We are the joint purchasing office of several regional water boards, and our districts survey dykes and dam crests on foot. We are tendering for a small four-wheel autonomous lidar vehicle, 100 a year, to be kept running by our own depots.

1. It carries 50 kg on top. Our sensor set and its housing must come off as a unit to make room for other instruments, without drilling.
2. It fits a van bay 1,200 long, 1,000 wide and 950 mm high, and weighs at most 100 kg without payload. Lashed down, it withstands 2 g in any direction.
3. It turns round on a path 1.5 m wide.
4. It drives at 4.5 km/h or more, makes short climbs of 25° fully loaded, and stays parked there without power.
5. It crosses ruts 20 mm deep with all four wheels on the ground, light or loaded. Ground clearance is at least 75 mm.
6. Supply is 48 V, with 1,600 W of rated drive power. One charge lasts two hours, and the battery is changed on site.
7. We supply the sensors:
   - lidar, 103 mm across and 82 high, with a central 1/4-20 thread and two 4 mm pin holes 88 apart;
   - two 165 mm satellite antennas with 5/8-11 threads;
   - a 175 mm stereo camera, receiver, router, inertial unit and a fanless 60 W computer, 205 x 120 x 44.
8. The lidar sees all round to 15° below the horizon. A replacement unit returns to its heading within 0.2°. The antennas stand at least 650 mm apart.
9. Walkers share the paths. We need front lights, emergency stop to ISO 13850 that works without software, and a stop on touching anything ahead.
10. It works in rain and wheel spray, up to 35 °C.
11. Depots exchange an axle's drives with hand tools.
12. Price aim: EUR 15,000 each, without our sensors.

**Design reasoning**

**Turning on a dyke crest**

The 1.5 m path decides the layout. Steered wheels would need four more actuators, or a turning circle that the path doesn't have. I drive the two sides at different speeds instead, so the vehicle turns on the spot. With a 600 mm wheelbase and 560 track, the farthest corner is the bumper's, 300 out and 577 forward. That is a radius of 650 and a circle of 1.3 m.

Skidding costs torque. I take 90 kg for the vehicle and put the full 50 kg on top of it, although the sensor cabin is part of that payload. Each wheel then carries 140 × 9.81 / 4 = 343 N. At a friction of 0.7 a 324 mm tyre slips at 0.7 × 343 × 0.162 = 39 N m, so with the load in the middle a turn on level ground asks no more. The 25° climb asks 140 × 9.81 × sin 25° × 0.162 = 94 N m in all. If the rear pair has to do all of it, that is 47 N m a wheel.

The 1,600 W become four 400 W servo motors of 1.27 N m, each with a 35:1 planetary reducer. That gives about 42 N m continuously after losses, and 70 at peak. A turn asks nearly all of the 42 on a guessed friction, and better grip draws on the peak for seconds. The steep climb is for minutes only. Each motor's spring brake holds 2 N m, or 70 at the wheel, without power. A latching hand lever frees it for towing. At 3,080 rpm the wheels turn at 88 rpm, or 5.4 km/h.

**Two gearmotors back to back**

Reducer, motor, brake and encoder are 210 long, and the reducer's face lies 222 from the middle. Only 12 mm is left between each motor's end and the centre line. Motors fixed in the hull would need half-shafts, and there is no length for them. So each gearmotor is screwed to its upright and rises with the wheel.

A rigid chassis would be cheaper but would lift a wheel over ruts. I use double wishbones with equal, parallel arms. The upright then doesn't tilt as it rises, and one milled aluminium arm serves all eight places. The motor sweeps the space between an arm's inner ends: it starts 8 mm from the pivots and drops 30. No through pin can pass there, so each leg turns on its own stub, screwed on from outside the cradle.

The skid force of 240 N at the ground puts 240 × 206 / 88 = 560 N into the lower arm, which is little for its two 14 mm legs. The climb bends them more: 47 / 0.162 = 290 N lengthways makes 680 N at the arm, and 680 × 78 / 635 = 84 MPa in one leg, against 240 at yield. The skid force also tips the wheel on its bearing, and with the wheel load's offset this makes about 48 N m. A double-row 3205, with load centres 30 apart, sees 1.6 kN on each row, or about 1.8 with the wheel load, against 14 kN static for the pair. The reducer's splined shaft floats in the hub, so these loads pass it by.

The damper's spring gives 20 N/mm and 460 N as fitted. At the wheel that is 460 × 102.7 / 150 = 315 N. Travel is 10 up and 30 down from there. At full bump the tyre clears the cover by 4 mm.

**Hull, cover and price**

At 100 a year the price aim rules out moulding tools for the body, so hull, cover and cabin are laser-cut and bent sheet. The hull is 1.9 mm mild steel, MIG-welded: a middle box for battery and electrics, and a bay over each axle. Steel is cheap there and its weight lies low. The cover is 1.9 mm aluminium, because steel would add about 6 kg in the deck sheet alone.

Each axle hangs in a welded aluminium cradle, built on the bench and lifted in from below on six M6 screws. One cradle design serves both ends. Its plates are notched from above, so it drops clear of the harness once four motor plugs are off.

A drilled deck would fix the payload's places. Two 40 × 40 aluminium profiles, 860 long and 356 apart, take M6 slot nuts anywhere but at their own screws. Their screws clamp the cover and go on into nuts in the hull's lips, so the payload doesn't hang on the cover.

**What the lidar sees**

With the lidar straight on the roof, the roof's corners would cut its view at 10.6° below the horizon. A 60 mm pedestal lifts the beam centre to 818, and the nearest obstacle, the hood's corner, then lies 22° down. A round dowel places the lidar and a diamond pin sets its heading. With both holes within 0.1 mm and the pins' play, the error is at most about 0.15 / 88, or 0.1°. Another 0.15 mm is left for the lidar's own holes, whose tolerance you have to state.

The antennas stand on wings fixed to the rails' side slots, 726 apart and 891 over their rims. The fanless computer needs air, so I left the cabin's windows open. That choice fails in rain.

**Power, stops and leads**

The battery is a bought 48 V, 20 Ah pack that slides in from the side. The same door reaches every fuse. Two twin-axis drivers, the converters and the relays sit on a plate above it. A fan drives air through filters and over their fins: an estimated 35 m³/h carries off 120 W with a rise of 10 K.

Both stop buttons and the bumper's sensing edge act on a safety relay. It cuts the drivers' torque, the brakes' supply and the main contactor without the processor. The bumper beam is a 25 × 20 × 2 tube in S355, whose free end bears 1,095 mm³ × 355 MPa / 202 mm = 1.9 kN. At the left arm the hole for the edge's lead leaves 756 mm³, so on that side yield can start at about 1.3 kN.

Leads leave the battery box through split frames that pass every plug. Motor leads hang in a bow that follows the wheel. Two plugs join the cabin to the base.

Assembly runs from the coated hull to the electrics tray, harness, service box, axles, bumper and wheels. Cover, rails, cabin and wings follow, and the battery, fuses and door come last.

**Check against the brief**

- Payload, 50 kg: met on paper with its centre in the middle, with springs and drives sized for 140 kg in all.
- Sensors off as a unit: missed. They leave the slots without drilling, but the antennas' wings have screws of their own and are joined to the cabin only by their leads. The cabin's tray must carry the wings instead of the rails, so that its clamps free the whole set. It is 1.9 mm sheet, with the shell's flange behind its chamfers, so the joint and the stiffening have to be worked out; stiffening it costs some of the thin mass margin.
- Van bay: met as drawn, at 1,067 × 891 × 859 mm, and at most 30 higher with the wheels at full droop.
- Mass, 100 kg: to be weighed. I reckon with 90, cabin and sensors included, but the pieces may add up to about 98, so the margin is thin, and the sensing bumpers, panes and stiffer tray still come on top. They may well take it over 100, so all pieces have to be summed and weight taken out, first in the steel hull.
- Transport at 2 g: to be tested, once lashing points are worked out: there are two tow eyes at the tail and none at the nose.
- Turning: met as drawn, 1.3 m; deeper bumpers will widen it.
- Speed: met, 5.4 km/h.
- 25° climb: met on torque for minutes only, 47 N m against 70 peak. Grip and tipping are to be tested. Parking is met on brake torque, 70 N m against 47 a wheel.
- Ruts, 20 mm: met on paper at a crawl, to be tested at speed. With two diagonal wheels in ruts the body settles in between, and each wheel moves by 10 on its spring. Light, with the cabin on, the vehicle rides high and keeps only about 14 of droop, and loaded about 13 of bump, so the margin is thin both ways. With the cabin off, at about 70 kg, only about 9 of droop would be left where a rut asks 10. The depot then turns the springs' collars back by 2 mm, which lowers the body by 3 and leaves about 12, and turns them forward again when the cabin returns. The collars sit behind the hull's sides, at the upper edge of the axle's well, so whether a hook spanner reaches them with the axle in place is to be tested; if not, the axle must be lowered for it.
- Clearance: met, 97 mm under the cradle screws as drawn and 87 at full bump.
- Supply and drive power: met, 48 V and 4 × 400 W.
- Two hours: 960 Wh allows 480 W on average; to be tested.
- Battery change on site: met, but it takes ten screws.
- Sensor fits: met for the lidar, with a 1/4-20 screw and pins 88 apart, and for the antennas' 5/8-11 threads. The other units' screw holes, and the places of the lidar's and antennas' sockets, are assumed and need your drawings.
- Lidar view and heading: met, 22° and, for the mount alone, about 0.1° of the 0.2.
- Antenna spacing: met, 726 mm. The roof stands 95 above their crowns and hides the sky beyond it up to about 27°, and the lidar up to 37°. Whether the receiver bears that is to be tested; if not, the posts must be longer.
- Front lights: met as lights to be seen by, two in the nose of 0.7 W each. They don't light the path.
- Emergency stop: the circuit needs no software; assessment to ISO 13850 is to be done. Both buttons are at the tail. A third, on the same relay, must go at the front, within reach of someone standing there. Its place has to be worked out with the bumpers, and must stay on the base when the cabin is off. Its contacts need a housing against spray, and the relay, which has sockets for two buttons, needs an input for the third.
- Stop on touch: missed in part. The edge feels only what it meets within 600 mm of width and 165 to 185 mm above the ground, while the tyres span 648 and the antennas 891. From full speed the tyres need about 160 mm, far more than the 35 mm edge can give, so the lidar has to slow the vehicle first. The front needs soft sensing bumpers over its full width, from as low as the foot of a 25° climb allows up to the antennas, clear of lamps, camera and front button and deep enough to stop within their give without the lidar. Their depth and a top speed of at least 4.5 km/h have to be worked out together, for wet ground and with the brakes' delay, within the 1.5 m turn, the van bay and the 100 kg.
- Rain: missed in the cabin, whose windows are open. Battery box, service box and lamps have gaskets against spray. Whether these and the battery box's two louvred air openings keep it out is to be tested. The windows must get sealed panes that come off to reach the clamps, and the cabin's seams and all its holes must be sealed too. The computer's heat then needs a way out through the plate under it; whether that is enough at 35 °C has to be worked out.
- 35 °C: to be tested.
- Axle exchange: to be tested. The cradle comes off from below with hand tools, but its four plugs sit on top of the motors, where a hand has little room unless the cover is off. If it can't reach them, the plugs must move to where they are reached from below. The electrics are worse placed: cabin, rails and cover come off before the box lid.
- Price: not costed, which has to be done with the open changes included. Bent sheet without moulds, one cradle for both ends, one wishbone for eight places and bought drives, dampers and wheels serve it.

The model that follows doesn't yet show these five changes. The sensing bumpers and the front button hold up its release among walkers, the closed cabin its release for rain, and the lashing points its transport. The wings can wait for trials, but not for delivery.

design.py (build123d, millimetres) builds the pieces and their assembly, and ends with product, the parts list, where each made piece names the folder of its shop programs. Its other words: bodies: what moves as one, the first standing still; joins: how the copies of a body hold; joints: a tree, each at 0 in the pose drawn; stops: copies that meet at the end of a range; loops: pins that close a linkage; couples: gears, screws, belts and cables; rolls: how it runs on the floor; springs: their two ends; cables: drawn only; order: each copy with the way it comes from, and how far; show: about six seconds of the product at work; along: threaded on before the wire is fixed; bends: pressed aside as the other moves; carries: the load of its use; yearly: how many are made in a year; spec: the ratings, loads, sizes and flows of such a product; drives: what moves each axis; tools: tool points with their payload; tolerances: datums, sizes and fits that matter, by piece. Part 1 of 5:

FILE: design.py
"""Four-wheel skid-steered vehicle with a lidar cabin. The nose points to -y."""
import math
from functools import cache

from build123d import *

# Stock and shop sizes
SHEET, PLATE, THICK, HEAVY = 1.9, 3.04, 4.76, 6.35
SEAM = 0.08  # root gap of a welded corner
LONG_BEND = 2 * SHEET  # inner radius of the long bends, which lie along the grain
THICK_BEND = 6  # inner radius in the 4.76 plate
RELIEF = 2  # where a bend ends inside the blank
CLEAR = {3: 3.4, 4: 4.5, 5: 5.5, 6: 6.6, 8: 8.5, 12: 12.5}  # clearance hole of each screw
CLINCH = {4: (5.4, 7.9, 2), 5: (6.4, 8.7, 2), 6: (8.7, 11, 4)}  # self-clinching nut: hole, body, height
LEAD_IN = 0.5
EDGE_BREAK = (0.2, 0.5)  # of cut edges that a hand meets: large panels are brushed, small pieces tumbled. They are drawn square
CONTACT_GRIP = 0.04  # a fuse or plug is drawn so far into the spring contacts that hold it

# Wheels
WHEELBASE, TRACK = 600, 560
TYRE_D, TYRE_W, TYRE_SHOULDER_R, TYRE_PITCHES, TREAD_DEEP = 324, 88, 144, 24, 2.5
TREAD_W, TREAD_GROOVES = 2.4, ([(47, -25), (20, -9), (4, 6), (-9, 24)], [(47, -5), (25, 7), (22, -3)])  # corners across and along
TYRE_HOLE_R, TYRE_HOLE = 126, (21, 11)
RIM_R, RIM_BED_R, RIM_W, RIM_WALL = 108, 100, 64, 4
DISC_X, DISC_T, DISC_R, DISC_HOLE_R, DISC_HOLE, SPOKE_W, SPOKE_RIB = 285, 6, 67, 53, 14, 24, (34, 5, 2)
CAP_D, CAP_H, CAP_GROOVE = 62, 25, (11, 3, 57)  # groove: from the back, width, diameter
STUD_R, STUD_L, STUD_ANGLE = 21, 48, 77
AXLE_Y, AXLE_Z = WHEELBASE / 2, TYRE_D / 2

# Wheel end
UPRIGHT_X, UPRIGHT_T, UPRIGHT_W, UPRIGHT_H = 222, 44, 80, 110
UPRIGHT_GAP, UPRIGHT_WAIST, UPRIGHT_CORNER, MILL_R = 44, 70, 4, 8
BEARING = (25, 52, 20.6)  # 3205: two rows back to back, whose load centres lie 30 apart; 14 kN at rest
BEARING_RINGS = (36, 36.1)  # where its two rings meet; balls and seals are left out
BEARING_SEAT, JOURNAL = 51.99, 25.01  # K7 and k5
SHOULDER_BORE = 46
PILOT_D, PILOT_H, FLANGE_PCD, FRAME = 50, 3, 70, 60  # the 60 mm servo flange
COVER_D, COVER_T, COVER_SPIGOT, COVER_BORE, SEAL_SEAT = 80, 8, 2, 44, 7.3
HUB_X, HUB_FLANGE_D, HUB_FLANGE_T = 229, 60, 9
HUB_SPIGOT_D, HUB_SPIGOT_H, HUB_BORE_L, HUB_RELIEF_D, HUB_LEAD_IN, GROOVE_W = 26, 12, 38, 20, 2, 1.3
SPLINES, SPLINE_BORE, SPLINE_D, SPLINE_W, SPLINE_PLAY, SHAFT_L = 6, 13, 16, 3.5, 0.1, 35  # ISO 14, 6 x 13 x 16: 55 MPa at peak torque; it floats in the hub
SHAFT_D, KEY_B, KEYWAY_HUB = 14, 5, 2.3  # the motor's shaft
REDUCER_L, RATIO, MOTOR_L, BRAKE_L, ENCODER_L = 84, 35, 72, 32, 22
RELEASE_L, RELEASE_T = 32, 4  # the lever under each brake
SEAT_Z = UPRIGHT_T - COVER_SPIGOT - BEARING[2]
HUB_END = UPRIGHT_X + SEAT_Z - HUB_X
HUB_FACE = DISC_X - HUB_X
HUB_SHOULDER = HUB_END + BEARING[2]
MOTOR_X = UPRIGHT_X - REDUCER_L
FLANGE_HOLES = [(u * FLANGE_PCD / 8 ** 0.5, v * FLANGE_PCD / 8 ** 0.5) for u in (-1, 1) for v in (-1, 1)]
STUDS = [(STUD_R * math.cos(a), STUD_R * math.sin(a)) for a in (math.radians(STUD_ANGLE + k * 120) for k in range(3))]

# Double wishbones
PIVOT_X, ARM_L, PIVOT_Z = 95, 150, 44
ARM_T, ARM_END_R, LEG_IN, LEG_OUT = 20, 8, 41.2, 55
STUB_D, STUB_L, STUB_FLANGE, STUB_PILOT_L, STUB_THREAD = 11.97, 16, (20, 1.8), 6, 6  # f7; the two flanges leave an arm 0.4 of end play
WEB_X, WEB_L, WEB_T = 98, 40, 8
CLEVIS_L, CLEVIS_W, CLEVIS_H, CLEVIS_WALL, CLEVIS_EYE, CLEVIS_HOLE, CLEVIS_PITCH = 40, 30, 30, 3, 21, 8.02, 26
CRADLE_X, CRADLE_IN, CRADLE_TOP, CRADLE_FOOT = 175, 58, 378, 99
CRADLE_SCREW_Y, CRADLE_SCREW_X, CRADLE_SLOT_L, PIVOT_HOLE, CRADLE_WEB_Z = 87, (-165, 0, 165), 8.6, 8, (112, 300)
CRADLE_NOTCH, BRIDGE_L = (128, 305), 90  # the notch for the harness: width, floor
TOP_EYE_X, BUMP, DROOP = 150, 10, 30  # on the damper's steel stop, its buffer fully squeezed, the tyre clears the fender by 4
SPRING_WIRE, SPRING_D, SPRING_COILS, SPRING_FITTED, SPRING_FREE, SPRING_SEAT = 5, 40, 7.5, 72, 95, 28  # 20 N/mm: 460 N, and 50 N at full droop
BUMP_STOP_L, BUFFER_L = 8, 12
LOWER_Z, UPPER_Z = AXLE_Z - PIVOT_Z, AXLE_Z + PIVOT_Z
LOW_EYE = (PIVOT_X + WEB_X, UPPER_Z + ARM_T / 2 + CLEVIS_EYE)
TOP_EYE = (TOP_EYE_X, CRADLE_TOP - CLEVIS_EYE)
DAMPER_L = math.dist(LOW_EYE, TOP_EYE)
BUMP_ANGLE, DROOP_ANGLE = (math.degrees(math.asin(travel / ARM_L)) for travel in (BUMP, -DROOP))

# Body cover
BODY_X, BODY_Y, DECK_X, DECK_Z, SHOULDER_Z, FENDER_Z = 270, 490, 237, 407, 377, 337
SKIRT_Z, SKIRT_Y, SKIRT_TOP_Y, SKIRT_IN = 303, 152, 178, 232
STEP_TOP_X, STEP_X, STEP_Z = 220, 239, 384
CHANNEL_X, CHANNEL_TOP_X, CHANNEL_Z, CHANNEL_Y = 94, 117, 390, 473
BROW_X, BROW_TOP_X, BROW_Z = 103, 144, 367
VEE_TOP_X, VEE_X, CHIN_Z, VEE_SPREAD = 138, 89, 199, 42
CHEEK_X, CHEEK_Y, CHEEK_END_Y = 211, 458, 388
LAMP_TOP, LAMP_BOTTOM, LAMP_W, LAMP_PLAY = (104, 331), (75, 237), 9, 0.8
LENS_L, LENS_W, LENS_T, LENS_POCKET, LENS_PITCH, BOARD_T = 140, 38, 7, (100, 16, 4.5), 114, 1.6
LENS_CORNER, LENS_POCKET_R = 11, 5
LAMP_BOARD, LAMP_BOARD_ROOM, LAMP_CAP_T, LAMP_CAP_POCKET, LAMP_PAD_R = (126, 24), 1, 15, (100, 26, 13.1), 4
BONDED_SEAL, BONDED_LIP = (3.6, 5, 7.5, 1), 0.15  # for M3: bore, inside and outside of the steel ring, thickness
VENT_Y, VENT_PITCH, VENT_W, VENT_LEAN = -232, 15, 4.5, 16
VENT_MARGIN = 9  # vents and knock-outs stop short of the bends
MARKER_Y, MARKER = 450, (56, 12, 1.9)  # knock-out for a marker lamp: length, width, slit
GUSSET_Z, GUSSET_INSET = 300, 6
TAIL_WINDOW, DECK_WINDOW = (168, 112), (170, 50)  # the cover lifts off over the service box
LAMP_L = math.dist(LAMP_TOP, LAMP_BOTTOM)

# Hull
HULL_X, HULL_Y, HULL_Z, BOX_X, BOX_Y = 200, 400, 105, 230, 125
BOX_TOP, BOX_LIP, BAY_LIP, END_TOP, WELL_Y, WELL_TOP = 370, 18, 40, 385, 74, 325
BAY_RIB, LID_ROOM, EAR_R = 20, 10, 10
BAY_WELD_TOP = 320  # the sides' welds end well below the bulkhead's stiff flange
DRAIN_AT, DRAIN_D = (150, 140), 8
HARNESS_Z, ENTRY, ENTRY_WINDOW, ENTRY_PITCH = 332, (148, 58, 17), (112, 36), (65, 16)  # split cable entry frames: every plug passes their window
FAN_AT, FAN_S, FAN_T, FAN_P, FAN_BORE = (150, 318), 80, 25, 71.5, 76  # the 80 mm fan: place, side, depth, pitch of its screws, duct
FILTER, FILTER_SLOT = (84, 8), (4, 8)  # side and thickness; width and pitch of its slots
RESISTOR_Y, RESISTOR, RESISTOR_SCREW = 170, (165, 60, 30), 70
TOW_EYE, LAMP_SOCKET_Z = (24, 20, 40), 235  # from the wall, hole, outside
LID_Y, LID_LIP, LID_SCREW, LID_SIDE_SCREW = 133, 14, (220, 70), (80, 113)
FOAM, GASKET_T, GASKET_W, SPACER_D = 4.76, 3, 18, 8  # the spacers let the foam be squeezed by 37%
DOOR_Z, DOORWAY, DOOR, DOOR_PITCH = 205, (192, 162), (236, 192), (107, 88)  # on the right side; it opens on the battery and on all fuses
BATTERY, BATTERY_Z, BATTERY_EAR, BATTERY_SCREW, BATTERY_PLUG_Z = (320, 180, 115), 126, (80, 3, 264), (25, 257), 200  # ear: width, thickness, top
SHELF_X, SHELF_Y, HOOP_PLAY, HOOP_FLARE, HOOP_FLARE_ANGLE = (-226, 165), 100, 1, 6, 30
PAD, PAD_X, PAD_SQUEEZE, TAPE_T = (40, 100), 130, 0.5, 0.25
TRAY_Z, TRAY, TRAY_SCREW, LEDGE_L, LEDGE_W, TRAY_HOLE = 266, (410, 206), (145, 96), 32, 36, 40
FOAM_SUNK = (FOAM - GASKET_T) / 2  # foam is drawn so far into each face that presses it
FLOOR_Z = HULL_Z + SHEET
HOOP_X, HOOP_Z = BATTERY_EAR[1] - BATTERY[0] / 2, BATTERY_Z + BATTERY[2] + TAPE_T + FOAM - PAD_SQUEEZE + SHEET
TRAY_TOP = TRAY_Z + THICK

# Service box on the rear wall: all that is wired at the tail sits in it
SERVICE_X, SERVICE_Y, SERVICE_Z, SERVICE_TOP_Y = 90, 452, 216, 426
PANEL_Z, PANEL, PANEL_WINDOW, PANEL_PITCH = 274, (160, 104), (124, 68), (71, 43)
STOP_HOLE, SWITCH_HOLE, SOCKET_HOLE, RADIO_HOLE = 22.4, 22.4, 20.4, 6.6  # with room for the powder
STOP_X, OUTLET_X, RADIO_Y, SWITCH_X = 63, 24, 438, 28
PANEL_SOCKETS = {"Charge socket": (-46, -15), "Outlet 48 V": (-46, 15), "Outlet 12 V": (-15, 0)}  # across and down

# Units on the electrics tray: place and screw holes
DRIVER_AT, DRIVER_HOLES = [(53, -52), (53, 52)], [(x, y) for x in (-71, 71) for y in (-40, 40)]
CONVERTER_AT, CONVERTER_HOLES = [(168, -52), (168, 52)], [(0, -43), (0, 43)]
CONTACTOR_AT, PRECHARGE_AT, CONTACTOR_HOLES = (-66, 42), (-66, 86), [(-28, 0), (28, 0)]
BUS_AT, SAFETY_AT, BUS_HOLES = (-183, -46), (-135, -36), [(0, -48), (0, 48)]
FUSE_AT, FUSE_HOLES = (-183, 56), [(0, -38), (0, 38)]
CONTROL_AT, CONTROL, CONTROL_HOLES = (-69, -44), (116, 80), [(x, y) for x in (-53, 53) for y in (-35, 35)]  # the board lies with its length along y
BATTERY_LEADS = (-128, 62)
CONTROL_PLUGS = {"supply": (-40, 32), "contactor": (-23, 32), "precharge": (-8, 32), "safety": (9, 32), "radio": (30, 32), "drives": (44, 8), "payload": (44, -12), "lamps": (24, -32), "fan": (-24, -32)}
LAMP_PLUG = (0, 4)

# Each lead's lane through the entry frames: across, up, diameter
AXLE_LANES = {"motor left": (48, 8, 7), "motor right": (-48, 8, 7), "encoder left": (48, -8, 5), "encoder right": (-48, -8, 5), "resistor": (0, -8, 5)}
REAR_LANES = {"payload": (-OUTLET_X, 8, 5), "stop right": (-12, 8, 5), "radio": (0, 8, 4), "stop left": (12, 8, 5), "24 V": (OUTLET_X, 8, 6),
              "charge": (-36, -8, 6), "48 V": (-24, -8, 6), "12 V": (-12, -8, 6), "from switch": (SWITCH_X - 10, -8, 6.5), "to switch": (SWITCH_X + 10, -8, 6.5)}
FRONT_LANES = {"edge": (24, -8, 4), "lamps": (0, 8, 4)}
LAMP_LEAD = 4

# Bumper
BUMPER_L, BUMPER_Y, BUMPER_Z, BUMPER_H, EDGE_DEEP, BEAM_DEEP, BEAM_WALL = 600, 542, 175, 20, 35, 25, 2
BUMPER_ARM_X, BUMPER_ARM, BUMPER_FOOT, BUMPER_PITCH = 88, (20, 15), (40, 68), 48
BRACE_DEEP = 14
EDGE_NOSE, EDGE_SCREWS, EDGE_THREAD_L, EDGE_LEAD_HOLE = 14, (-220, 0, 220), 12, 8
BUMPER_ARM_L = BUMPER_Y - BEAM_DEEP - HULL_Y - THICK

# Rails: 40 x 40 profile with 8 mm slots
RAIL, RAIL_L, RAIL_X, RAIL_PAD_W = 40, 860, 178, 30
RAIL_SLOT, RAIL_LIP, RAIL_ROOM, RAIL_DEEP, RAIL_CORE, RAIL_VOID = 8.2, 4.5, 20, 12.2, 6.8, 6
RAIL_SCREWS, RAIL_HOLE, RAIL_COUNTERBORE, RAIL_SEAT = (-385, -160, 160, 385), 7, 11, 12.5
RAIL_Z = DECK_Z + THICK

# Cabin
CABIN_Z = RAIL_Z + RAIL
CABIN_X, CABIN_FLOOR_X, CABIN_FRONT, WAIST_Z = 231, 200, -484, 484
HOOD_X, HOOD_Z, HOOD_SIDE_Z = 195, 632, 594
ROOF_X, ROOF_Z, ROOF_SIDE_Z, ROOF_FRONT, ROOF_REAR = 180, 717, 665, -115, 135
FRONT_RAKE, REAR_RAKE = 30, 35
FRONT_WINDOW = [(22, 615), (32, 621), (174, 621), (204, 588), (204, 511), (184, 494), (51, 494), (40, 499)]  # x, z of one half
HOOD_WINDOW = [(-412, 507), (-234, 507), (-200, 570), (-380, 570)]  # y, z
ROOF_WINDOW = [(-185, 510), (240, 510), (170, 610), (-133, 610)]
SHELL_FLANGE, SHELL_SCREWS, SHELL_SCREW_DOWN, SHELL_CORNER = 32, (-400, -150, 220), 20, 3
CLAMP_SLOTS, CLAMP_SLOT_X, CLAMP_SLOT_L = (-410, -22, 240), 172, 34
DECK_PLATE_X, DECK_PLATE_Y, DECK_PLATE_LAP, DECK_PLATE_SCREWS = 140, (-340, 250), 20, (-310, -60, 220)
STIFFENER, ROOF_HOLE, SIDE_NOTCH = (340, 150, 16), 25, 24
PEDESTAL, PEDESTAL_CUT, PEDESTAL_H, PEDESTAL_FLANGE, PEDESTAL_SCREW, PEDESTAL_HOLE = 126, 13, 60, (140, 10), 61, 80
LIDAR_D, LIDAR_H, LIDAR_WINDOW, LIDAR_RIBS = 103, 82, (15, 67), 48
LIDAR_DOWEL, DOWEL_HOLE, LIDAR_SCREW_HOLE, LIDAR_LEAD, LIDAR_LEAD_HOLE = 44, 3.98, 7, 20, 14
DOWEL_D, DOWEL_L, DOWEL_CHAMFER = 4, 10, 0.4
DIAMOND_L, DIAMOND_LAND, DIAMOND_ANGLE, DIAMOND_NECK = 5.5, 0.8, 60, (3.4, 0.5)  # neck between shank and head: diameter, width
WING_Y, WING_Z, WING_TOP, WING_X, WING_END_R = (-55, 118), 456, 506, 420, 50
WING_KNEE_X, WING_TOE_X, WING_TOE_H, WING_GAP, WING_ROOT_Z, WING_NOTCH = 295, 356, 16, 1, 466, (18, 12)
STAY_Y, STAY_X, STAY_Z, STAY_ROOT, STAY_TIP, STAY_FOOT, STAY_SCREW = (14, 58), 340, (413, 450), 12, 8, 32, 18
ANTENNA_X, ANTENNA_Z, ANTENNA_D, ANTENNA_H = 363, 553, 165, 69
POST_D, POST_BORE, POST_THREAD_L, POST_TAIL, ANTENNA_THREAD, ANTENNA_PITCH = 17, 6, 20, 33, 15.875, 25.4 / 11  # 5/8-11 UNC
FOOT_D, FOOT_T, FOOT_CONE, FOOT_H = 110, 7, (46, 24), 13
BRACKET_X, BRACKET_Y, BRACKET_Z, BRACKET_BEND, BRACKET_FOOT = 102, (-468, -410), 509, 10, 26
CAMERA, CAMERA_Y, CAMERA_PITCH, CAMERA_BASE, CAMERA_LIGHT = (175, 33, 30), -450, 36, 120, (38, 10, 5)
NAV_AT, NAV = (-52, -235), (78, 100, 27)
ROUTER_AT, ROUTER = (50, -258), (84, 84, 24)
IMU_AT, IMU, SPARE_HOLE = (-2, -34), (72, 58, 10), (30, -74)
COMPUTER_AT, COMPUTER = (-5, 80), (205, 120, 44)
UNIT_INSET, CABIN_LEAD_X, CABIN_LEAD_HOLE, COAX_HOLE, COAX_Z = 12, 40, 16, 10, 464
CABIN_FLOOR = CABIN_Z + SHEET
UNITS_Z = CABIN_FLOOR + PLATE
TRAY_EDGE_Z = CABIN_Z + CABIN_X - CABIN_FLOOR_X
LIDAR_Y, LIDAR_Z = (ROOF_FRONT + ROOF_REAR) / 2, ROOF_Z + PEDESTAL_H
ANTENNA_Y = sum(WING_Y) / 2
POST_Z = WING_Z + PLATE + FOOT_H
SIDES = (1, -1)


# ---------------------------------------------------------------- Sheet metal features

X, Y, Z = Vector(1, 0, 0), Vector(0, 1, 0), Vector(0, 0, 1)
UP, DOWN = (Align.CENTER, Align.CENTER, Align.MIN), (Align.CENTER, Align.CENTER, Align.MAX)


def facing(way, points):
    """A place at each point, with its z along way."""
    return [Plane(Vector(p), z_dir=way).location for p in points]


def ring(points):
    return list(zip(points, [*points[1:], points[0]]))


def facet(out, *corners):
    """A flat face of a sheet's outside: its corners, anticlockwise, and its normal, which lies toward out."""
    points = [Vector(c) for c in corners]
    normal = sum((a.cross(b) for a, b in ring(points)), Vector()).normalized()
    return (points, normal) if normal.dot(Vector(out)) > 0 else (points[::-1], -normal)


def meets(a, b, corners):
    """Whether the edge a-b lies along an edge of the facet with these corners."""
    way, length = (b - a).normalized(), (b - a).length
    return any(way.cross(c - a).length < 0.01 and way.cross(d - a).length < 0.01 and min(length, (c - a).dot(way)) - max(0, (d - a).dot(way)) > 1 for c, d in ring(corners))


def trimmed(skin, name, bends, t):
    """A facet's edges, each set back for its bend or seam: (start, end, neighbour, angle). At a seam the facet listed first covers the corner."""
    corners, normal = skin[name]
    names, lines = list(skin), []
    for a, b in ring(corners):
        way = (b - a).normalized()
        other = next((n for n in names if n != name and meets(a, b, skin[n][0])), None)
        angle = 0 if other is None else math.atan2(normal.cross(skin[other][1]).dot(way), normal.dot(skin[other][1]))
        radius = bends.get((name, other), bends.get((other, name)))
        if radius:
            back = (radius + t * (angle > 0)) * math.tan(abs(angle) / 2)
        elif angle > 0 and names.index(other) < names.index(name):
            back = t * max(math.sin(angle), math.tan(angle / 2)) + SEAM
        else:
            back = t * math.tan(max(angle - math.pi / 2, 0))
        shift = normal.cross(way) * back
        lines.append([a + shift, b + shift, other, angle, way])
    for first, second in ring(lines):
        turn = first[4].cross(second[4]).dot(normal)
        if abs(turn) > 1e-6:
            first[1] = second[0] = first[1] + first[4] * ((second[0] - first[1]).cross(second[4]).dot(normal) / turn)
    return [line[:4] for line in lines]


def folded(skin, pairs, t, radii=None):
    """A sheet of thickness t behind the facets named in pairs: a wall for each facet, and a bend between each pair (inner radius t, or as in radii)."""
    bends = {pair: (radii or {}).get(pair, t) for pair in pairs}
    edges = {name: trimmed(skin, name, bends, t) for name in dict.fromkeys(n for pair in pairs for n in pair)}
    with BuildPart() as sheet:
        for name, lines in edges.items():
            corners = [p for (_, end, *_), (start, *_) in ring(lines) for p in ([end] if (start - end).length < 1e-6 else [end, start])]
            extrude(Face(Wire.make_polygon(corners)), amount=t, dir=-skin[name][1])
        for (name, other), radius in bends.items():
            normal = skin[name][1]
            for (a, b, _, angle), (c, d, *_) in ((e, f) for e in edges[name] if e[2] == other for f in edges[other] if f[2] == name):
                way = (b - a).normalized()
                start, end = a + way * max(0, (d - a).dot(way)), a + way * min((b - a).length, (c - a).dot(way))
                if (end - start).dot(way) > 1:
                    centre = start + normal * (-radius - t if angle > 0 else radius)
                    add(Solid.revolve(Face(Wire.make_polygon([start, end, end - normal * t, start - normal * t])), abs(math.degrees(angle)), Axis(centre, way if angle > 0 else -way)))
    return sheet.part


def strip(plane, corners, start, end, t, radii=None):
    """A strip bent through these outer corners, drawn on plane with the metal on their left, from start to end along the plane's normal."""
    at = plane.from_local_coords
    skin = {k: facet(at((v1 - v0, u0 - u1, 0)) - plane.origin, at((u0, v0, start)), at((u1, v1, start)), at((u1, v1, end)), at((u0, v0, end))) for k, ((u0, v0), (u1, v1)) in enumerate(ring(corners)[:-1])}
    return folded(skin, [(k, k + 1) for k in range(len(skin) - 1)], t, {(k, k + 1): r for k, r in enumerate(radii or [])})


def both(half):
    """An outline from its half at +x."""
    return [*half, *((-p[0], *p[1:]) for p in half[::-1])]


def corners_of(x, y):
    return [(u * x, v * y) for u in (-1, 1) for v in (-1, 1)]


# ---------------------------------------------------------------- Hull: 1.9 mm steel, welded on a jig that locates on its nuts

CRADLE_SCREWS = [(x, AXLE_Y + s * CRADLE_SCREW_Y) for s in SIDES for x in CRADLE_SCREW_X]
DOOR_SCREWS, PANEL_SCREWS = [[(u * x, v * y) for u in (-1, 0, 1) for v in rows if u or v] for (x, y), rows in ((DOOR_PITCH, (-1, 0, 1)), (PANEL_PITCH, (-1, 1)))]
ENTRY_SCREWS, FAN_SCREWS = corners_of(*ENTRY_PITCH), corners_of(FAN_P / 2, FAN_P / 2)
PANEL_PLANE = Plane((0, SERVICE_Y, PANEL_Z), x_dir=X, z_dir=Y)
DOOR_PLANE = Plane((-BOX_X, 0, DOOR_Z), x_dir=-Y, z_dir=-X)
BATTERY_SCREWS = [(s * BATTERY_SCREW[0], BATTERY_SCREW[1]) for s in SIDES]
BUMPER_SCREWS = [(x, BUMPER_Z + z) for x, z in corners_of(BUMPER_ARM_X, BUMPER_PITCH / 2)]
TRAY_SCREWS = [(x + u, y + v) for places, holes in ((DRIVER_AT, DRIVER_HOLES), (CONVERTER_AT, CONVERTER_HOLES), ([CONTACTOR_AT, PRECHARGE_AT], CONTACTOR_HOLES), ([BUS_AT, SAFETY_AT], BUS_HOLES), ([FUSE_AT], FUSE_HOLES))
               for x, y in places for u, v in holes]
STANDOFFS = [(CONTROL_AT[0] - v, CONTROL_AT[1] + u) for u, v in CONTROL_HOLES]


def make_middle_box():
    half = [(BOX_X, HULL_Z), (BOX_X, BOX_TOP), (BOX_X - BOX_LIP - SHEET, BOX_TOP)]
    with BuildPart() as box:
        add(strip(Plane.XZ, [(-x, z) for x, z in half[::-1]] + half, SHEET - BOX_Y, BOX_Y - SHEET, SHEET))
        with BuildSketch(DOOR_PLANE):  # the battery's doorway
            RectangleRounded(*DOORWAY, 3)
            with Locations(*DOOR_SCREWS):
                Circle(CLINCH[4][0] / 2)
        extrude(amount=-SHEET, mode=Mode.SUBTRACT)
        with Locations(*[(x - math.copysign(SHEET, x), y, BOX_TOP) for x, y in corners_of(*LID_SCREW)]):
            Hole(CLINCH[4][0] / 2, 2 * SHEET)
    return box.part


def entry_cut_out(plane):
    """The window and the nuts' holes of a cable entry frame."""
    with BuildSketch(plane) as cut_out:
        with Locations((0, HARNESS_Z)):
            RectangleRounded(*ENTRY_WINDOW, 2)
            with Locations(*ENTRY_SCREWS):
                Circle(CLINCH[4][0] / 2)
    return cut_out.sketch


def make_bulkhead():  # its flange carries the lid's gasket; the corner welds fill the two reliefs
    lip, root = BOX_X - BOX_LIP - SHEET - SEAM, BOX_TOP - 2 * SHEET - RELIEF
    outline = both([(BOX_X, HULL_Z), (BOX_X, BOX_TOP), (lip + RELIEF, BOX_TOP), (lip + RELIEF, root), (lip, root), (lip, BOX_TOP)])
    skin = {"wall": facet(Y, *[(x, 0, z) for x, z in outline]), "flange": facet(Z, *both([(lip, 0, BOX_TOP), (lip, -BOX_LIP - SHEET, BOX_TOP)]))}
    with BuildPart() as wall:
        add(folded(skin, [("wall", "flange")], SHEET))
        fillet([edge for k in (0, -1) for edge in wall.edges().filter_by(Axis.Y).group_by(Axis.X)[k]], 2 * SHEET)
        extrude(entry_cut_out(Plane.XZ), amount=SHEET, mode=Mode.SUBTRACT)
        with BuildSketch(Plane.XZ):  # the air's way in or out
            with Locations(FAN_AT):
                Circle(FAN_BORE / 2)
                with Locations(*FAN_SCREWS):
                    Circle(CLINCH[4][0] / 2)
        extrude(amount=SHEET, mode=Mode.SUBTRACT)
        with Locations(*both([(LID_SIDE_SCREW[0], LID_SIDE_SCREW[1] - BOX_Y, BOX_TOP)])):
            Hole(CLINCH[4][0] / 2, 2 * SHEET)
    return wall.part


def make_bay():
    top, end, foot = DECK_Z - SHEET, HULL_Y - SHEET, FLOOR_Z + SEAM  # its far legs stand on the end wall's flange
    near, far, lid = AXLE_Y - WELL_Y, AXLE_Y + WELL_Y, BOX_Y + LID_ROOM
    side = [(BOX_Y, HULL_Z), (near, HULL_Z), (near, AXLE_Z), (far, AXLE_Z), (far, foot), (end - SHEET, foot), (end, foot + SHEET), (end, top), (lid, top), (lid, BAY_WELD_TOP), (BOX_Y, BAY_WELD_TOP)]
    skin = {"floor": facet(-Z, *both([(HULL_X, BOX_Y, HULL_Z), (HULL_X, near, HULL_Z)]))}
    for s in SIDES:
        skin["side", s] = facet(s * X, *[(s * HULL_X, y, z) for y, z in side])
        skin["lip", s] = facet(Z, *[(s * x, y, top) for x, y in ((HULL_X, lid), (HULL_X, end), (HULL_X - BAY_LIP, end), (HULL_X - BAY_LIP, lid))])
    skin["rib"] = facet(Y, *both([(HULL_X, near, HULL_Z), (HULL_X, near, HULL_Z + BAY_RIB)]))  # welded to both sides, it carries the floor over the cradle's foot
    with BuildPart() as bay:
        add(folded(skin, [(("side", s), other) for s in SIDES for other in ("floor", ("lip", s))] + [("floor", "rib")], SHEET))
        with BuildSketch(Plane.YZ):  # the well for the axle module
            with Locations((AXLE_Y, 0)):
                RectangleRounded(2 * WELL_Y, 2 * WELL_TOP, 25)
        extrude(amount=BOX_X, both=True, mode=Mode.SUBTRACT)
        with Locations(*[(x, AXLE_Y - CRADLE_SCREW_Y, HULL_Z) for x in CRADLE_SCREW_X], *[(s * RAIL_X, y, top) for s in SIDES for y in RAIL_SCREWS if y > 0]):
            Hole(CLINCH[6][0] / 2, 2 * SHEET)
        with Locations(*both([(RESISTOR_SCREW, RESISTOR_Y, HULL_Z)])):
            Hole(CLEAR[4] / 2, 2 * SHEET)
        with Locations(*both([(*DRAIN_AT, HULL_Z)])):  # drains
            Hole(DRAIN_D / 2, 2 * SHEET)
    return bay.part


def end_sheet_of_hull():
    ear_top = DECK_Z - 1.5 * SHEET  # half way up the bay's lips, so that the weld stays under the deck
    with BuildPart() as wall:
        add(strip(Plane.YZ, [(AXLE_Y + WELL_Y, HULL_Z), (HULL_Y, HULL_Z), (HULL_Y, ear_top)], -HULL_X, HULL_X, SHEET))
        with BuildSketch(Plane.XZ.offset(-HULL_Y)):  # leaves two ears, which are welded to the lips that carry the rails
            with Locations((0, END_TOP)):
                RectangleRounded(2 * (HULL_X - BAY_LIP), 2 * (ear_top - END_TOP), EAR_R, align=(Align.CENTER, Align.MIN))
        extrude(amount=SHEET, mode=Mode.SUBTRACT)
        with Locations(*[(x, AXLE_Y + CRADLE_SCREW_Y, HULL_Z) for x in CRADLE_SCREW_X]):
            Hole(CLINCH[6][0] / 2, 2 * SHEET)
    return wall.part


def make_end_wall():  # at the front
    with BuildPart() as wall:
        add(end_sheet_of_hull())
        with BuildSketch(Plane.XZ.offset(-HULL_Y)):
            with Locations(*BUMPER_SCREWS):
                Circle(CLINCH[6][0] / 2)
            with Locations((0, LAMP_SOCKET_Z)):
                Circle(SOCKET_HOLE / 2)
            with Locations((-BUMPER_ARM_X, BUMPER_Z)):  # for the sensing edge's lead
                Circle(COAX_HOLE / 2)
        extrude(amount=SHEET, mode=Mode.SUBTRACT)
    return wall.part


def make_rear_wall():
    with BuildPart() as wall:
        add(end_sheet_of_hull())
        extrude(entry_cut_out(Plane.XZ.offset(-HULL_Y)), amount=SHEET, mode=Mode.SUBTRACT)
    return wall.part


def make_service_box():  # a pan, welded all round on the rear wall
    face = both([(SERVICE_X, SERVICE_Z), (SERVICE_X, END_TOP)])
    skin = {"face": facet(Y, *[(x, SERVICE_Y, z) for x, z in face])}
    for k in (1, 3, 0, 2):  # top and bottom cover the corners
        (x0, z0), (x1, z1) = ring(face)[k]
        skin[k] = facet((z1 - z0, 0, x0 - x1), (x0, HULL_Y, z0), (x1, HULL_Y, z1), (x1, SERVICE_Y, z1), (x0, SERVICE_Y, z0))
    with BuildPart() as box:
        add(folded(skin, [("face", k) for k in range(4)], SHEET))
        with BuildSketch(PANEL_PLANE):
            RectangleRounded(*PANEL_WINDOW, 3)
            with Locations(*PANEL_SCREWS):
                Circle(CLINCH[4][0] / 2)
        extrude(amount=-SHEET, mode=Mode.SUBTRACT)
        for d, places in ((STOP_HOLE, both([(STOP_X, SERVICE_TOP_Y)])), (SOCKET_HOLE, both([(OUTLET_X, SERVICE_TOP_Y)])), (RADIO_HOLE, [(0, RADIO_Y)])):
            with Locations(*[(x, y, END_TOP) for x, y in places]):
                Hole(d / 2, 2 * SHEET)
    return box.part


def make_tow_eye():  # x runs away from the rear wall
    (reach, hole, outside), half = TOW_EYE, BUMPER_FOOT[1] / 2
    with BuildPart() as eye:
        with BuildSketch() as outline:
            Polygon((0, -half), (reach + outside / 2, -outside / 3), (reach + outside / 2, outside / 3), (0, half), align=None)
            fillet(outline.vertices().group_by(Axis.X)[-1], outside / 3)
            with Locations((reach, 0)):
                Circle(hole / 2, mode=Mode.SUBTRACT)
        extrude(amount=THICK)
    return eye.part


def make_bumper_brace():  # with the wall it makes a closed beam behind the bumper's feet, or behind the tow eyes
    half, reach = BUMPER_FOOT[1] / 2, HULL_X - SHEET - 0.3
    with BuildPart() as brace:
        add(strip(Plane.YZ, [(0, -half), (BRACE_DEEP, -half), (BRACE_DEEP, half), (0, half)], -reach, reach, SHEET))
        with Locations(*facing(Y, [(BUMPER_ARM_X, BRACE_DEEP, 0)])):
            Hole(COAX_HOLE / 2, 2 * SHEET)
    return brace.part


def make_battery_shelf():  # the battery slides on it, level with the doorway
    with BuildPart() as shelf:
        add(strip(Plane.YZ, both([(SHELF_Y, FLOOR_Z), (SHELF_Y, BATTERY_Z)]), *SHELF_X, SHEET))
        with BuildSketch(Plane.XY.offset(BATTERY_Z)):
            with Locations((sum(SHELF_X) / 2, 0)):
                RectangleRounded(SHELF_X[1] - SHELF_X[0] - 40, BATTERY[1] - 40, 20)
        extrude(amount=-SHEET, mode=Mode.SUBTRACT)
    return shelf.part


def make_battery_hoop():  # guides the battery and holds it down; the battery's ear is screwed to its flange
    y, end, (wide, _, top) = BATTERY[1] / 2 + HOOP_PLAY + SHEET, BATTERY[0] / 2, BATTERY_EAR
    mouth, low, high = HOOP_X + 2 * SHEET, BATTERY_Z + RELIEF, HOOP_Z - 4 * SHEET
    tip = mouth - HOOP_FLARE / math.tan(math.radians(HOOP_FLARE_ANGLE))  # the flares are wider than the doorway
    skin = {"top": facet(Z, *[(x, u, HOOP_Z) for u, x in both([(y, HOOP_X + SHEET), (y, end)])]),
            "flange": facet(X, *[(HOOP_X + SHEET, u, z) for u, z in both([(wide / 2, HOOP_Z), (wide / 2, top + 0.5)])])}
    for s in SIDES:
        skin[s] = facet(s * Y, *[(x, s * y, z) for x, z in ((mouth, HOOP_Z), (end, HOOP_Z), (end, BATTERY_Z), (mouth, BATTERY_Z))])
        skin["flare", s] = facet(s * Y, *[(x, s * u, z) for x, u, z in ((mouth, y, low), (mouth, y, high), (tip, y + HOOP_FLARE, high), (tip, y + HOOP_FLARE, low))])
    with BuildPart() as hoop:
        add(folded(skin, [("top", name) for name in ("flange", *SIDES)] + [(s, ("flare", s)) for s in SIDES], SHEET))
        with BuildSketch(Plane.XY.offset(HOOP_Z)):
            RectangleRounded(2 * PAD_X - PAD[0] - 20, BATTERY[1] - 80, 20)
        extrude(amount=-SHEET, mode=Mode.SUBTRACT)
        with BuildSketch(Plane.XZ):
            with Locations((0, (BATTERY_Z + HOOP_Z) / 2)):
                RectangleRounded(BATTERY[0] - 80, BATTERY[2] - 40, 20)
        extrude(amount=y, both=True, mode=Mode.SUBTRACT)
        with Locations(*facing(X, [(HOOP_X, u, z) for u, z in BATTERY_SCREWS])):
            Hole(CLINCH[5][0] / 2, 2 * SHEET)
    return hoop.part


def hatch(size, screws, hole):
    with BuildSketch() as outline:
        RectangleRounded(*size, 8)
        with Locations(*screws):
            Circle(hole / 2, mode=Mode.SUBTRACT)
    return outline.sketch


def hatch_gasket(size, screws, window):  # closed-cell foam, drawn at its free thickness
    with BuildPart() as gasket:
        with BuildSketch():
            add(hatch(size, screws, SPACER_D))
            RectangleRounded(*window, 3, mode=Mode.SUBTRACT)
        extrude(amount=FOAM)
    return gasket.part


def make_battery_door():
    with BuildPart() as door:
        extrude(hatch(DOOR, DOOR_SCREWS, CLEAR[4]), amount=PLATE)
    return door.part


def make_door_gasket():
    return hatch_gasket(DOOR, DOOR_SCREWS, DOORWAY)


def make_service_panel():
    with BuildPart() as panel:
        extrude(hatch(PANEL, PANEL_SCREWS, CLEAR[4]), amount=PLATE)
        with Locations((SWITCH_X, 0)):
            Hole(SWITCH_HOLE / 2)
        with Locations(*PANEL_SOCKETS.values()):
            Hole(SOCKET_HOLE / 2)
    return panel.part


def make_panel_gasket():
    return hatch_gasket(PANEL, PANEL_SCREWS, PANEL_WINDOW)


def make_lamp_gasket():  # closed-cell foam, drawn at its free thickness
    with BuildPart() as gasket:
        with BuildSketch():
            RectangleRounded(LENS_L, LENS_W, LENS_CORNER)
            RectangleRounded(*[size + 2 * LAMP_BOARD_ROOM for size in LAMP_BOARD], 2, mode=Mode.SUBTRACT)
        extrude(amount=FOAM)
    return gasket.part


def make_tray_ledge():
    wall = BOX_Y - SHEET
    with BuildPart() as ledge:
        add(strip(Plane.YZ, [(wall, TRAY_Z - LEDGE_L), (wall, TRAY_Z), (wall - LEDGE_W, TRAY_Z)], -LEDGE_L / 2, LEDGE_L / 2, SHEET))
        with Locations((0, TRAY_SCREW[1], TRAY_Z)):
            Hole(CLINCH[4][0] / 2, 2 * SHEET)
    return ledge.part


def pad_layer(t):
    with BuildPart() as layer:
        with BuildSketch():
            RectangleRounded(*PAD, 4)
        extrude(amount=t)
    return layer.part


def make_battery_pad():  # soft foam, drawn at its free thickness; slip tape faces it
    return pad_layer(FOAM)


def make_electrics_tray():
    with BuildPart() as tray:
        with BuildSketch():
            RectangleRounded(*TRAY, 6)
            with Locations(BATTERY_LEADS):
                Circle(TRAY_HOLE / 2, mode=Mode.SUBTRACT)
        extrude(amount=THICK)
        with Locations(*corners_of(*TRAY_SCREW)):
            Hole(CLEAR[4] / 2)
        with Locations(*TRAY_SCREWS):
            Hole(4 / 2)  # M4
        with Locations(*STANDOFFS):
            Hole(CLEAR[3] / 2)
    return tray.part


LID_SCREWS = corners_of(LID_SCREW[0] - SHEET, LID_SCREW[1]) + corners_of(*LID_SIDE_SCREW)


def make_box_gasket():  # closed-cell foam, drawn at its free thickness
    with BuildPart() as gasket:
        with BuildSketch():
            RectangleRounded(2 * BOX_X, 2 * (LID_Y - 2 * PLATE), 4)
            RectangleRounded(2 * (BOX_X - GASKET_W - SHEET), 2 * (BOX_Y - GASKET_W - SHEET), 4, mode=Mode.SUBTRACT)
            with Locations(*LID_SCREWS):
                Circle(SPACER_D / 2, mode=Mode.SUBTRACT)
        extrude(amount=FOAM)
    return gasket.part


def make_box_lid():  # its lips hang over the bulkheads
    with BuildPart() as lid:
        add(strip(Plane.YZ, both([(LID_Y, PLATE - LID_LIP), (LID_Y, PLATE)]), -BOX_X, BOX_X, PLATE))
        with Locations(*LID_SCREWS):
            Hole(CLEAR[4] / 2)
    return lid.part


# ---------------------------------------------------------------- Axle cradle: aluminium plate, welded

def make_cradle_plate():
    foot = HULL_Z - THICK
    wall = Plane.XZ.offset(-CRADLE_IN)
    with BuildPart() as plate:
        add(strip(Plane.YZ, [(CRADLE_IN, CRADLE_TOP), (CRADLE_IN, foot), (CRADLE_FOOT, foot)], -CRADLE_X, CRADLE_X, THICK, [THICK_BEND]))
        with BuildSketch(wall):
            with Locations((0, CRADLE_NOTCH[1])):  # open above, so that the module drops away from under the harness
                RectangleRounded(CRADLE_NOTCH[0], CRADLE_TOP, 12, align=(Align.CENTER, Align.MIN))
            with Locations((0, TOP_EYE[1])):
                with GridLocations(2 * TOP_EYE_X, 0, 2, 1):
                    Circle(10)  # the key reaches the damper's upper screw
            with Locations((-115, 275), (115, 275)):
                RectangleRounded(60, 70, 20)
            with Locations(*[(s * PIVOT_X, z) for s in SIDES for z in (LOWER_Z, UPPER_Z)]):
                Circle(PIVOT_HOLE / 2)
        extrude(amount=-THICK, mode=Mode.SUBTRACT)
        with BuildSketch(Plane.XY.offset(foot)):
            with Locations(*[(x, CRADLE_SCREW_Y) for x in CRADLE_SCREW_X]):
                SlotOverall(CRADLE_SLOT_L, CLEAR[6], rotation=90)
        extrude(amount=THICK, mode=Mode.SUBTRACT)
    return plate.part


def make_cradle_web():  # between the two motors; it spaces the plates and takes the drives' torque
    low, high = CRADLE_WEB_Z
    with BuildPart() as web:
        with BuildSketch():
            Rectangle(high - low, 2 * CRADLE_IN, align=(Align.MAX, Align.CENTER))
            with Locations(((low - high) / 2, 0)), GridLocations((high - low) / 2, 0, 2, 1):
                Circle(30, mode=Mode.SUBTRACT)
        extrude(amount=THICK)
    return web.part


def make_cradle_bridge():  # one over each damper
    with BuildPart() as bridge:
        with BuildSketch():
            with Locations((CRADLE_X, 0)):
                RectangleRounded(BRIDGE_L, 2 * CRADLE_IN + THICK, 3, align=(Align.MAX, Align.CENTER))
        extrude(amount=HEAVY)
        with Locations((TOP_EYE_X, 0)), GridLocations(CLEVIS_PITCH, 0, 2, 1):
            Hole(5 / 2)  # M5
    return bridge.part


# ---------------------------------------------------------------- Body cover: 1.9 mm aluminium, welded

@cache
def cover_skin():
    """The facets of the cover. e is the end (-1 the nose), s the side."""
    across = lambda x, z: (z - BROW_Z) * (BROW_TOP_X - BROW_X) - (x - BROW_X) * (DECK_Z - BROW_Z)
    brow_y = BODY_Y - (BODY_Y - CHANNEL_Y) * across(CHANNEL_TOP_X, DECK_Z) / across(CHANNEL_X, CHANNEL_Z)
    ledge_x = DECK_X + (BODY_X - DECK_X) * (DECK_Z - STEP_Z) / (DECK_Z - SHOULDER_Z)
    cheek_z = FENDER_Z - RELIEF
    vee_x = VEE_TOP_X - RELIEF * (VEE_TOP_X - VEE_X) / (FENDER_Z - CHIN_Z)
    skin = {}
    for e in SIDES:
        face = [(VEE_X, CHIN_Z), (VEE_TOP_X, FENDER_Z), (BODY_X, FENDER_Z), (BODY_X, SHOULDER_Z), (DECK_X, DECK_Z), (BROW_TOP_X, DECK_Z), (BROW_X, BROW_Z)]
        skin["face", e] = facet(e * Y, *[(x, e * BODY_Y, z) for x, z in both(face)])
        for s in SIDES:
            fold = [(s * (VEE_X + VEE_SPREAD), e * CHEEK_Y, CHIN_Z), (s * (vee_x + VEE_SPREAD), e * CHEEK_Y, cheek_z)]
            edge = [(s * CHEEK_X, e * CHEEK_Y, cheek_z), (s * CHEEK_X, e * CHEEK_Y, CHIN_Z)]
            skin["vee", e, s] = facet(e * Y, (s * vee_x, e * BODY_Y, cheek_z), (s * VEE_X, e * BODY_Y, CHIN_Z), *fold)
            skin["cheek", e, s] = facet(e * Y, *fold, *edge)
            skin["jaw", e, s] = facet(s * X, *edge, (s * CHEEK_X, e * CHEEK_END_Y, CHIN_Z), (s * CHEEK_X, e * CHEEK_END_Y, cheek_z))
    along = lambda s, half: [(s * x, y, z) for x, y, z in half] + [(s * x, -y, z) for x, y, z in half[::-1]]
    skin["channel"] = facet(Z, *along(1, [(CHANNEL_X, CHANNEL_Y, CHANNEL_Z), (-CHANNEL_X, CHANNEL_Y, CHANNEL_Z)]))
    for s in SIDES:
        skin["bank", s] = facet(Z, *along(s, [(CHANNEL_X, CHANNEL_Y, CHANNEL_Z), (CHANNEL_TOP_X, brow_y, DECK_Z)]))
        skin["deck", s] = facet(Z, *along(s, [(x, y, DECK_Z) for x, y in ((CHANNEL_TOP_X, brow_y), (BROW_TOP_X, BODY_Y), (DECK_X, BODY_Y), (DECK_X, SKIRT_Y), (STEP_TOP_X, SKIRT_Y))]))
        skin["shoulder", s] = facet(Z, *along(s, [(ledge_x, SKIRT_Y, STEP_Z), (DECK_X, SKIRT_Y, DECK_Z), (DECK_X, BODY_Y, DECK_Z), (BODY_X, BODY_Y, SHOULDER_Z)]))
        skin["skirt", s] = facet(s * X, *along(s, [(BODY_X, y, z) for y, z in ((BODY_Y, SHOULDER_Z), (BODY_Y, FENDER_Z), (SKIRT_TOP_Y, FENDER_Z), (SKIRT_Y, SKIRT_Z))]))
        skin["sill", s] = facet(-Z, *along(s, [(BODY_X, SKIRT_Y, SKIRT_Z), (SKIRT_IN, SKIRT_Y, SKIRT_Z)]))
        skin["riser", s] = facet(Z, *along(s, [(STEP_TOP_X, SKIRT_Y, DECK_Z), (STEP_X, SKIRT_Y, STEP_Z)]))
        skin["ledge", s] = facet(Z, *along(s, [(STEP_X, SKIRT_Y, STEP_Z), (ledge_x, SKIRT_Y, STEP_Z)]))
        for e in SIDES:
            skin["sill end", e, s] = facet(e * Y, *[(s * x, e * y, z) for x, y, z in ((BODY_X, SKIRT_Y, SKIRT_Z), (BODY_X, SKIRT_TOP_Y, FENDER_Z), (SKIRT_IN, SKIRT_TOP_Y, FENDER_Z), (SKIRT_IN, SKIRT_Y, SKIRT_Z))])
            skin["gusset", e, s] = facet(-e * Y, *[(s * x, e * SKIRT_Y, z) for x, z in ((STEP_TOP_X, DECK_Z), (DECK_X, DECK_Z), (ledge_x, STEP_Z), (STEP_X, STEP_Z))])
    for e in SIDES:
        skin["brow", e] = facet(Z, *both([(BROW_X, e * BODY_Y, BROW_Z), (CHANNEL_X, e * CHANNEL_Y, CHANNEL_Z)]))
        for s in SIDES:
            skin["temple", e, s] = facet(Z, *[(s * x, e * y, z) for x, y, z in ((BROW_X, BODY_Y, BROW_Z), (BROW_TOP_X, BODY_Y, DECK_Z), (CHANNEL_TOP_X, brow_y, DECK_Z), (CHANNEL_X, CHANNEL_Y, CHANNEL_Z))])
    return skin


def make_deck():
    creases = [pair for s in SIDES for pair in (("channel", ("bank", s)), (("bank", s), ("deck", s)), (("deck", s), ("shoulder", s)), (("shoulder", s), ("skirt", s)))]
    sills = [(("skirt", s), lip) for s in SIDES for lip in (("sill", s), ("sill end", 1, s), ("sill end", -1, s))]
    width = math.dist((DECK_X, DECK_Z), (BODY_X, SHOULDER_Z))
    reach, (long, wide, slit) = width / 2 - VENT_MARGIN, MARKER
    with BuildPart() as deck:
        add(folded(cover_skin(), creases + sills, SHEET, dict.fromkeys(creases, LONG_BEND)))
        for s in SIDES:
            shoulder = Plane((s * (DECK_X + BODY_X) / 2, 0, (DECK_Z + SHOULDER_Z) / 2), x_dir=s * Y, z_dir=cover_skin()["shoulder", s][1])  # y runs uphill
            with BuildSketch(shoulder):
                for y in (VENT_Y + k * VENT_PITCH for k in range(4)):
                    middle = [(y - VENT_LEAN / 2, -reach), (y - VENT_LEAN / 2 - 1, -reach / 3), (y + VENT_LEAN / 2 - 1, reach / 2), (y + VENT_LEAN / 2, reach)]
                    Polygon(*[(s * u - VENT_W / 2, v) for u, v in middle[::-1]], *[(s * u + VENT_W / 2, v) for u, v in middle], align=None)
                with Locations((-MARKER_Y, -reach), (MARKER_Y, -reach)):
                    Rectangle(long, wide, align=(Align.CENTER, Align.MIN))
                    Rectangle(long - 2 * slit, wide - slit, align=(Align.CENTER, Align.MIN), mode=Mode.SUBTRACT)
            extrude(amount=-SHEET, mode=Mode.SUBTRACT)
        with Locations(*[(s * RAIL_X, y, DECK_Z) for s in SIDES for y in RAIL_SCREWS]):
            Hole(CLEAR[8] / 2, 2 * SHEET)
        with BuildSketch(Plane.XY.offset(CHANNEL_Z)):  # over the service box
            with Locations((0, SERVICE_TOP_Y)):
                RectangleRounded(*DECK_WINDOW, 10)
        extrude(amount=-SHEET, mode=Mode.SUBTRACT)
    return deck.part


def end_sheet(e):
    return folded(cover_skin(), [pair for s in SIDES for pair in ((("face", e), ("vee", e, s)), (("vee", e, s), ("cheek", e, s)), (("cheek", e, s), ("jaw", e, s)))], SHEET)

def lamp_plane(s):
    """On the back of the nose, in the middle of a lamp: x runs up the lamp and z into the vehicle."""
    (x0, z0), (x1, z1) = LAMP_BOTTOM, LAMP_TOP
    return Plane((s * (x0 + x1) / 2, SHEET - BODY_Y, (z0 + z1) / 2), x_dir=(s * (x1 - x0), 0, z1 - z0), z_dir=Y)


def make_nose():
    with BuildPart() as nose:
        add(end_sheet(-1))
        with BuildSketch(*map(lamp_plane, SIDES)):
            SlotOverall(LAMP_L + LAMP_PLAY, LAMP_W + LAMP_PLAY)
        extrude(amount=-SHEET, mode=Mode.SUBTRACT)
    return nose.part


def make_tail():  # the nose's shape
    with BuildPart() as tail:
        add(end_sheet(1))
        with BuildSketch(Plane.XZ.offset(-BODY_Y)):
            with Locations((0, PANEL_Z)):
                RectangleRounded(*TAIL_WINDOW, 10)
        extrude(amount=SHEET, mode=Mode.SUBTRACT)
    return tail.part


def make_brow():
    with BuildPart() as brow:
        add(folded(cover_skin(), [(("brow", -1), ("temple", -1, s)) for s in SIDES], SHEET))
    return brow.part


def make_step():
    with BuildPart() as step:
        add(folded(cover_skin(), [(("ledge", 1), other) for other in (("riser", 1), ("gusset", 1, 1), ("gusset", -1, 1))], SHEET))
    return step.part


def make_cover_gusset():  # ties a jaw and the face beside it to the deck; x runs toward the face and y up
    back, cheek, face, ledge, top = CHEEK_END_Y + GUSSET_INSET, CHEEK_Y - GUSSET_INSET, BODY_Y - SHEET, FENDER_Z + RELIEF, DECK_Z - SHEET
    with BuildPart() as gusset:
        with BuildSketch():
            Polygon((back, GUSSET_Z), (cheek, GUSSET_Z), (cheek, ledge), (face, ledge), (face, top - GUSSET_INSET), (face - GUSSET_INSET, top), (back, top), align=None)
        extrude(amount=SHEET)
    return gusset.part


def make_rail_pad():
    with BuildPart() as pad:
        with BuildSketch():
            RectangleRounded(RAIL_PAD_W, RAIL_L - 20, 3)
            with Locations(*[(0, y) for y in RAIL_SCREWS]):
                Circle(RAIL_HOLE / 2, mode=Mode.SUBTRACT)
        extrude(amount=THICK)
    return pad.part


def make_bumper_foot():
    with BuildPart() as foot:
        with BuildSketch():
            RectangleRounded(*BUMPER_FOOT, 5)
            with GridLocations(0, BUMPER_PITCH, 1, 2):
                Circle(CLEAR[6] / 2, mode=Mode.SUBTRACT)
            Circle(COAX_HOLE / 2 + 2.25, mode=Mode.SUBTRACT)  # clears the grommet of the edge's lead
        extrude(amount=THICK)
    return foot.part


# ---------------------------------------------------------------- Cabin: 1.9 mm aluminium

def front_y(z):
    return CABIN_FRONT + (z - WAIST_Z) * math.tan(math.radians(FRONT_RAKE))


def screen_y(z):
    return ROOF_FRONT - (ROOF_Z - z) * math.tan(math.radians(FRONT_RAKE))


def rear_y(z):
    return ROOF_REAR + (ROOF_Z - z) * math.tan(math.radians(REAR_RAKE))


CABIN_REAR = rear_y(WAIST_Z)


def on_chamfer(s, y, z, inward=0):
    """A place on the tray's chamfer, so far inside its outer face; z of the place looks out and down."""
    out = Vector(s, 0, -1).normalized()
    return Plane(Vector(s * (CABIN_FLOOR_X + z - CABIN_Z), y, z) - out * inward, x_dir=Y, z_dir=out).location


SHELL_SCREW_Z = TRAY_EDGE_Z - SHELL_SCREW_DOWN / 2 ** 0.5
BRACKET_SCREWS = [(s * (BRACKET_X - BRACKET_FOOT + 10), y) for s in SIDES for y in (BRACKET_Y[0] + 14, BRACKET_Y[1] - 14)]
PLATE_SCREWS = [(s * (DECK_PLATE_X - DECK_PLATE_LAP / 2), y) for s in SIDES for y in DECK_PLATE_SCREWS]
UNIT_SCREWS = [(x + u, y + v) for (x, y), size in ((NAV_AT, NAV), (ROUTER_AT, ROUTER), (IMU_AT, IMU), (COMPUTER_AT, COMPUTER)) for u, v in corners_of(size[0] / 2 - UNIT_INSET, size[1] / 2 - UNIT_INSET)]
PEDESTAL_SCREWS = corners_of(PEDESTAL_SCREW, PEDESTAL_SCREW)
CABIN_LEAD_Z = (CABIN_Z + TRAY_EDGE_Z) / 2 + 2
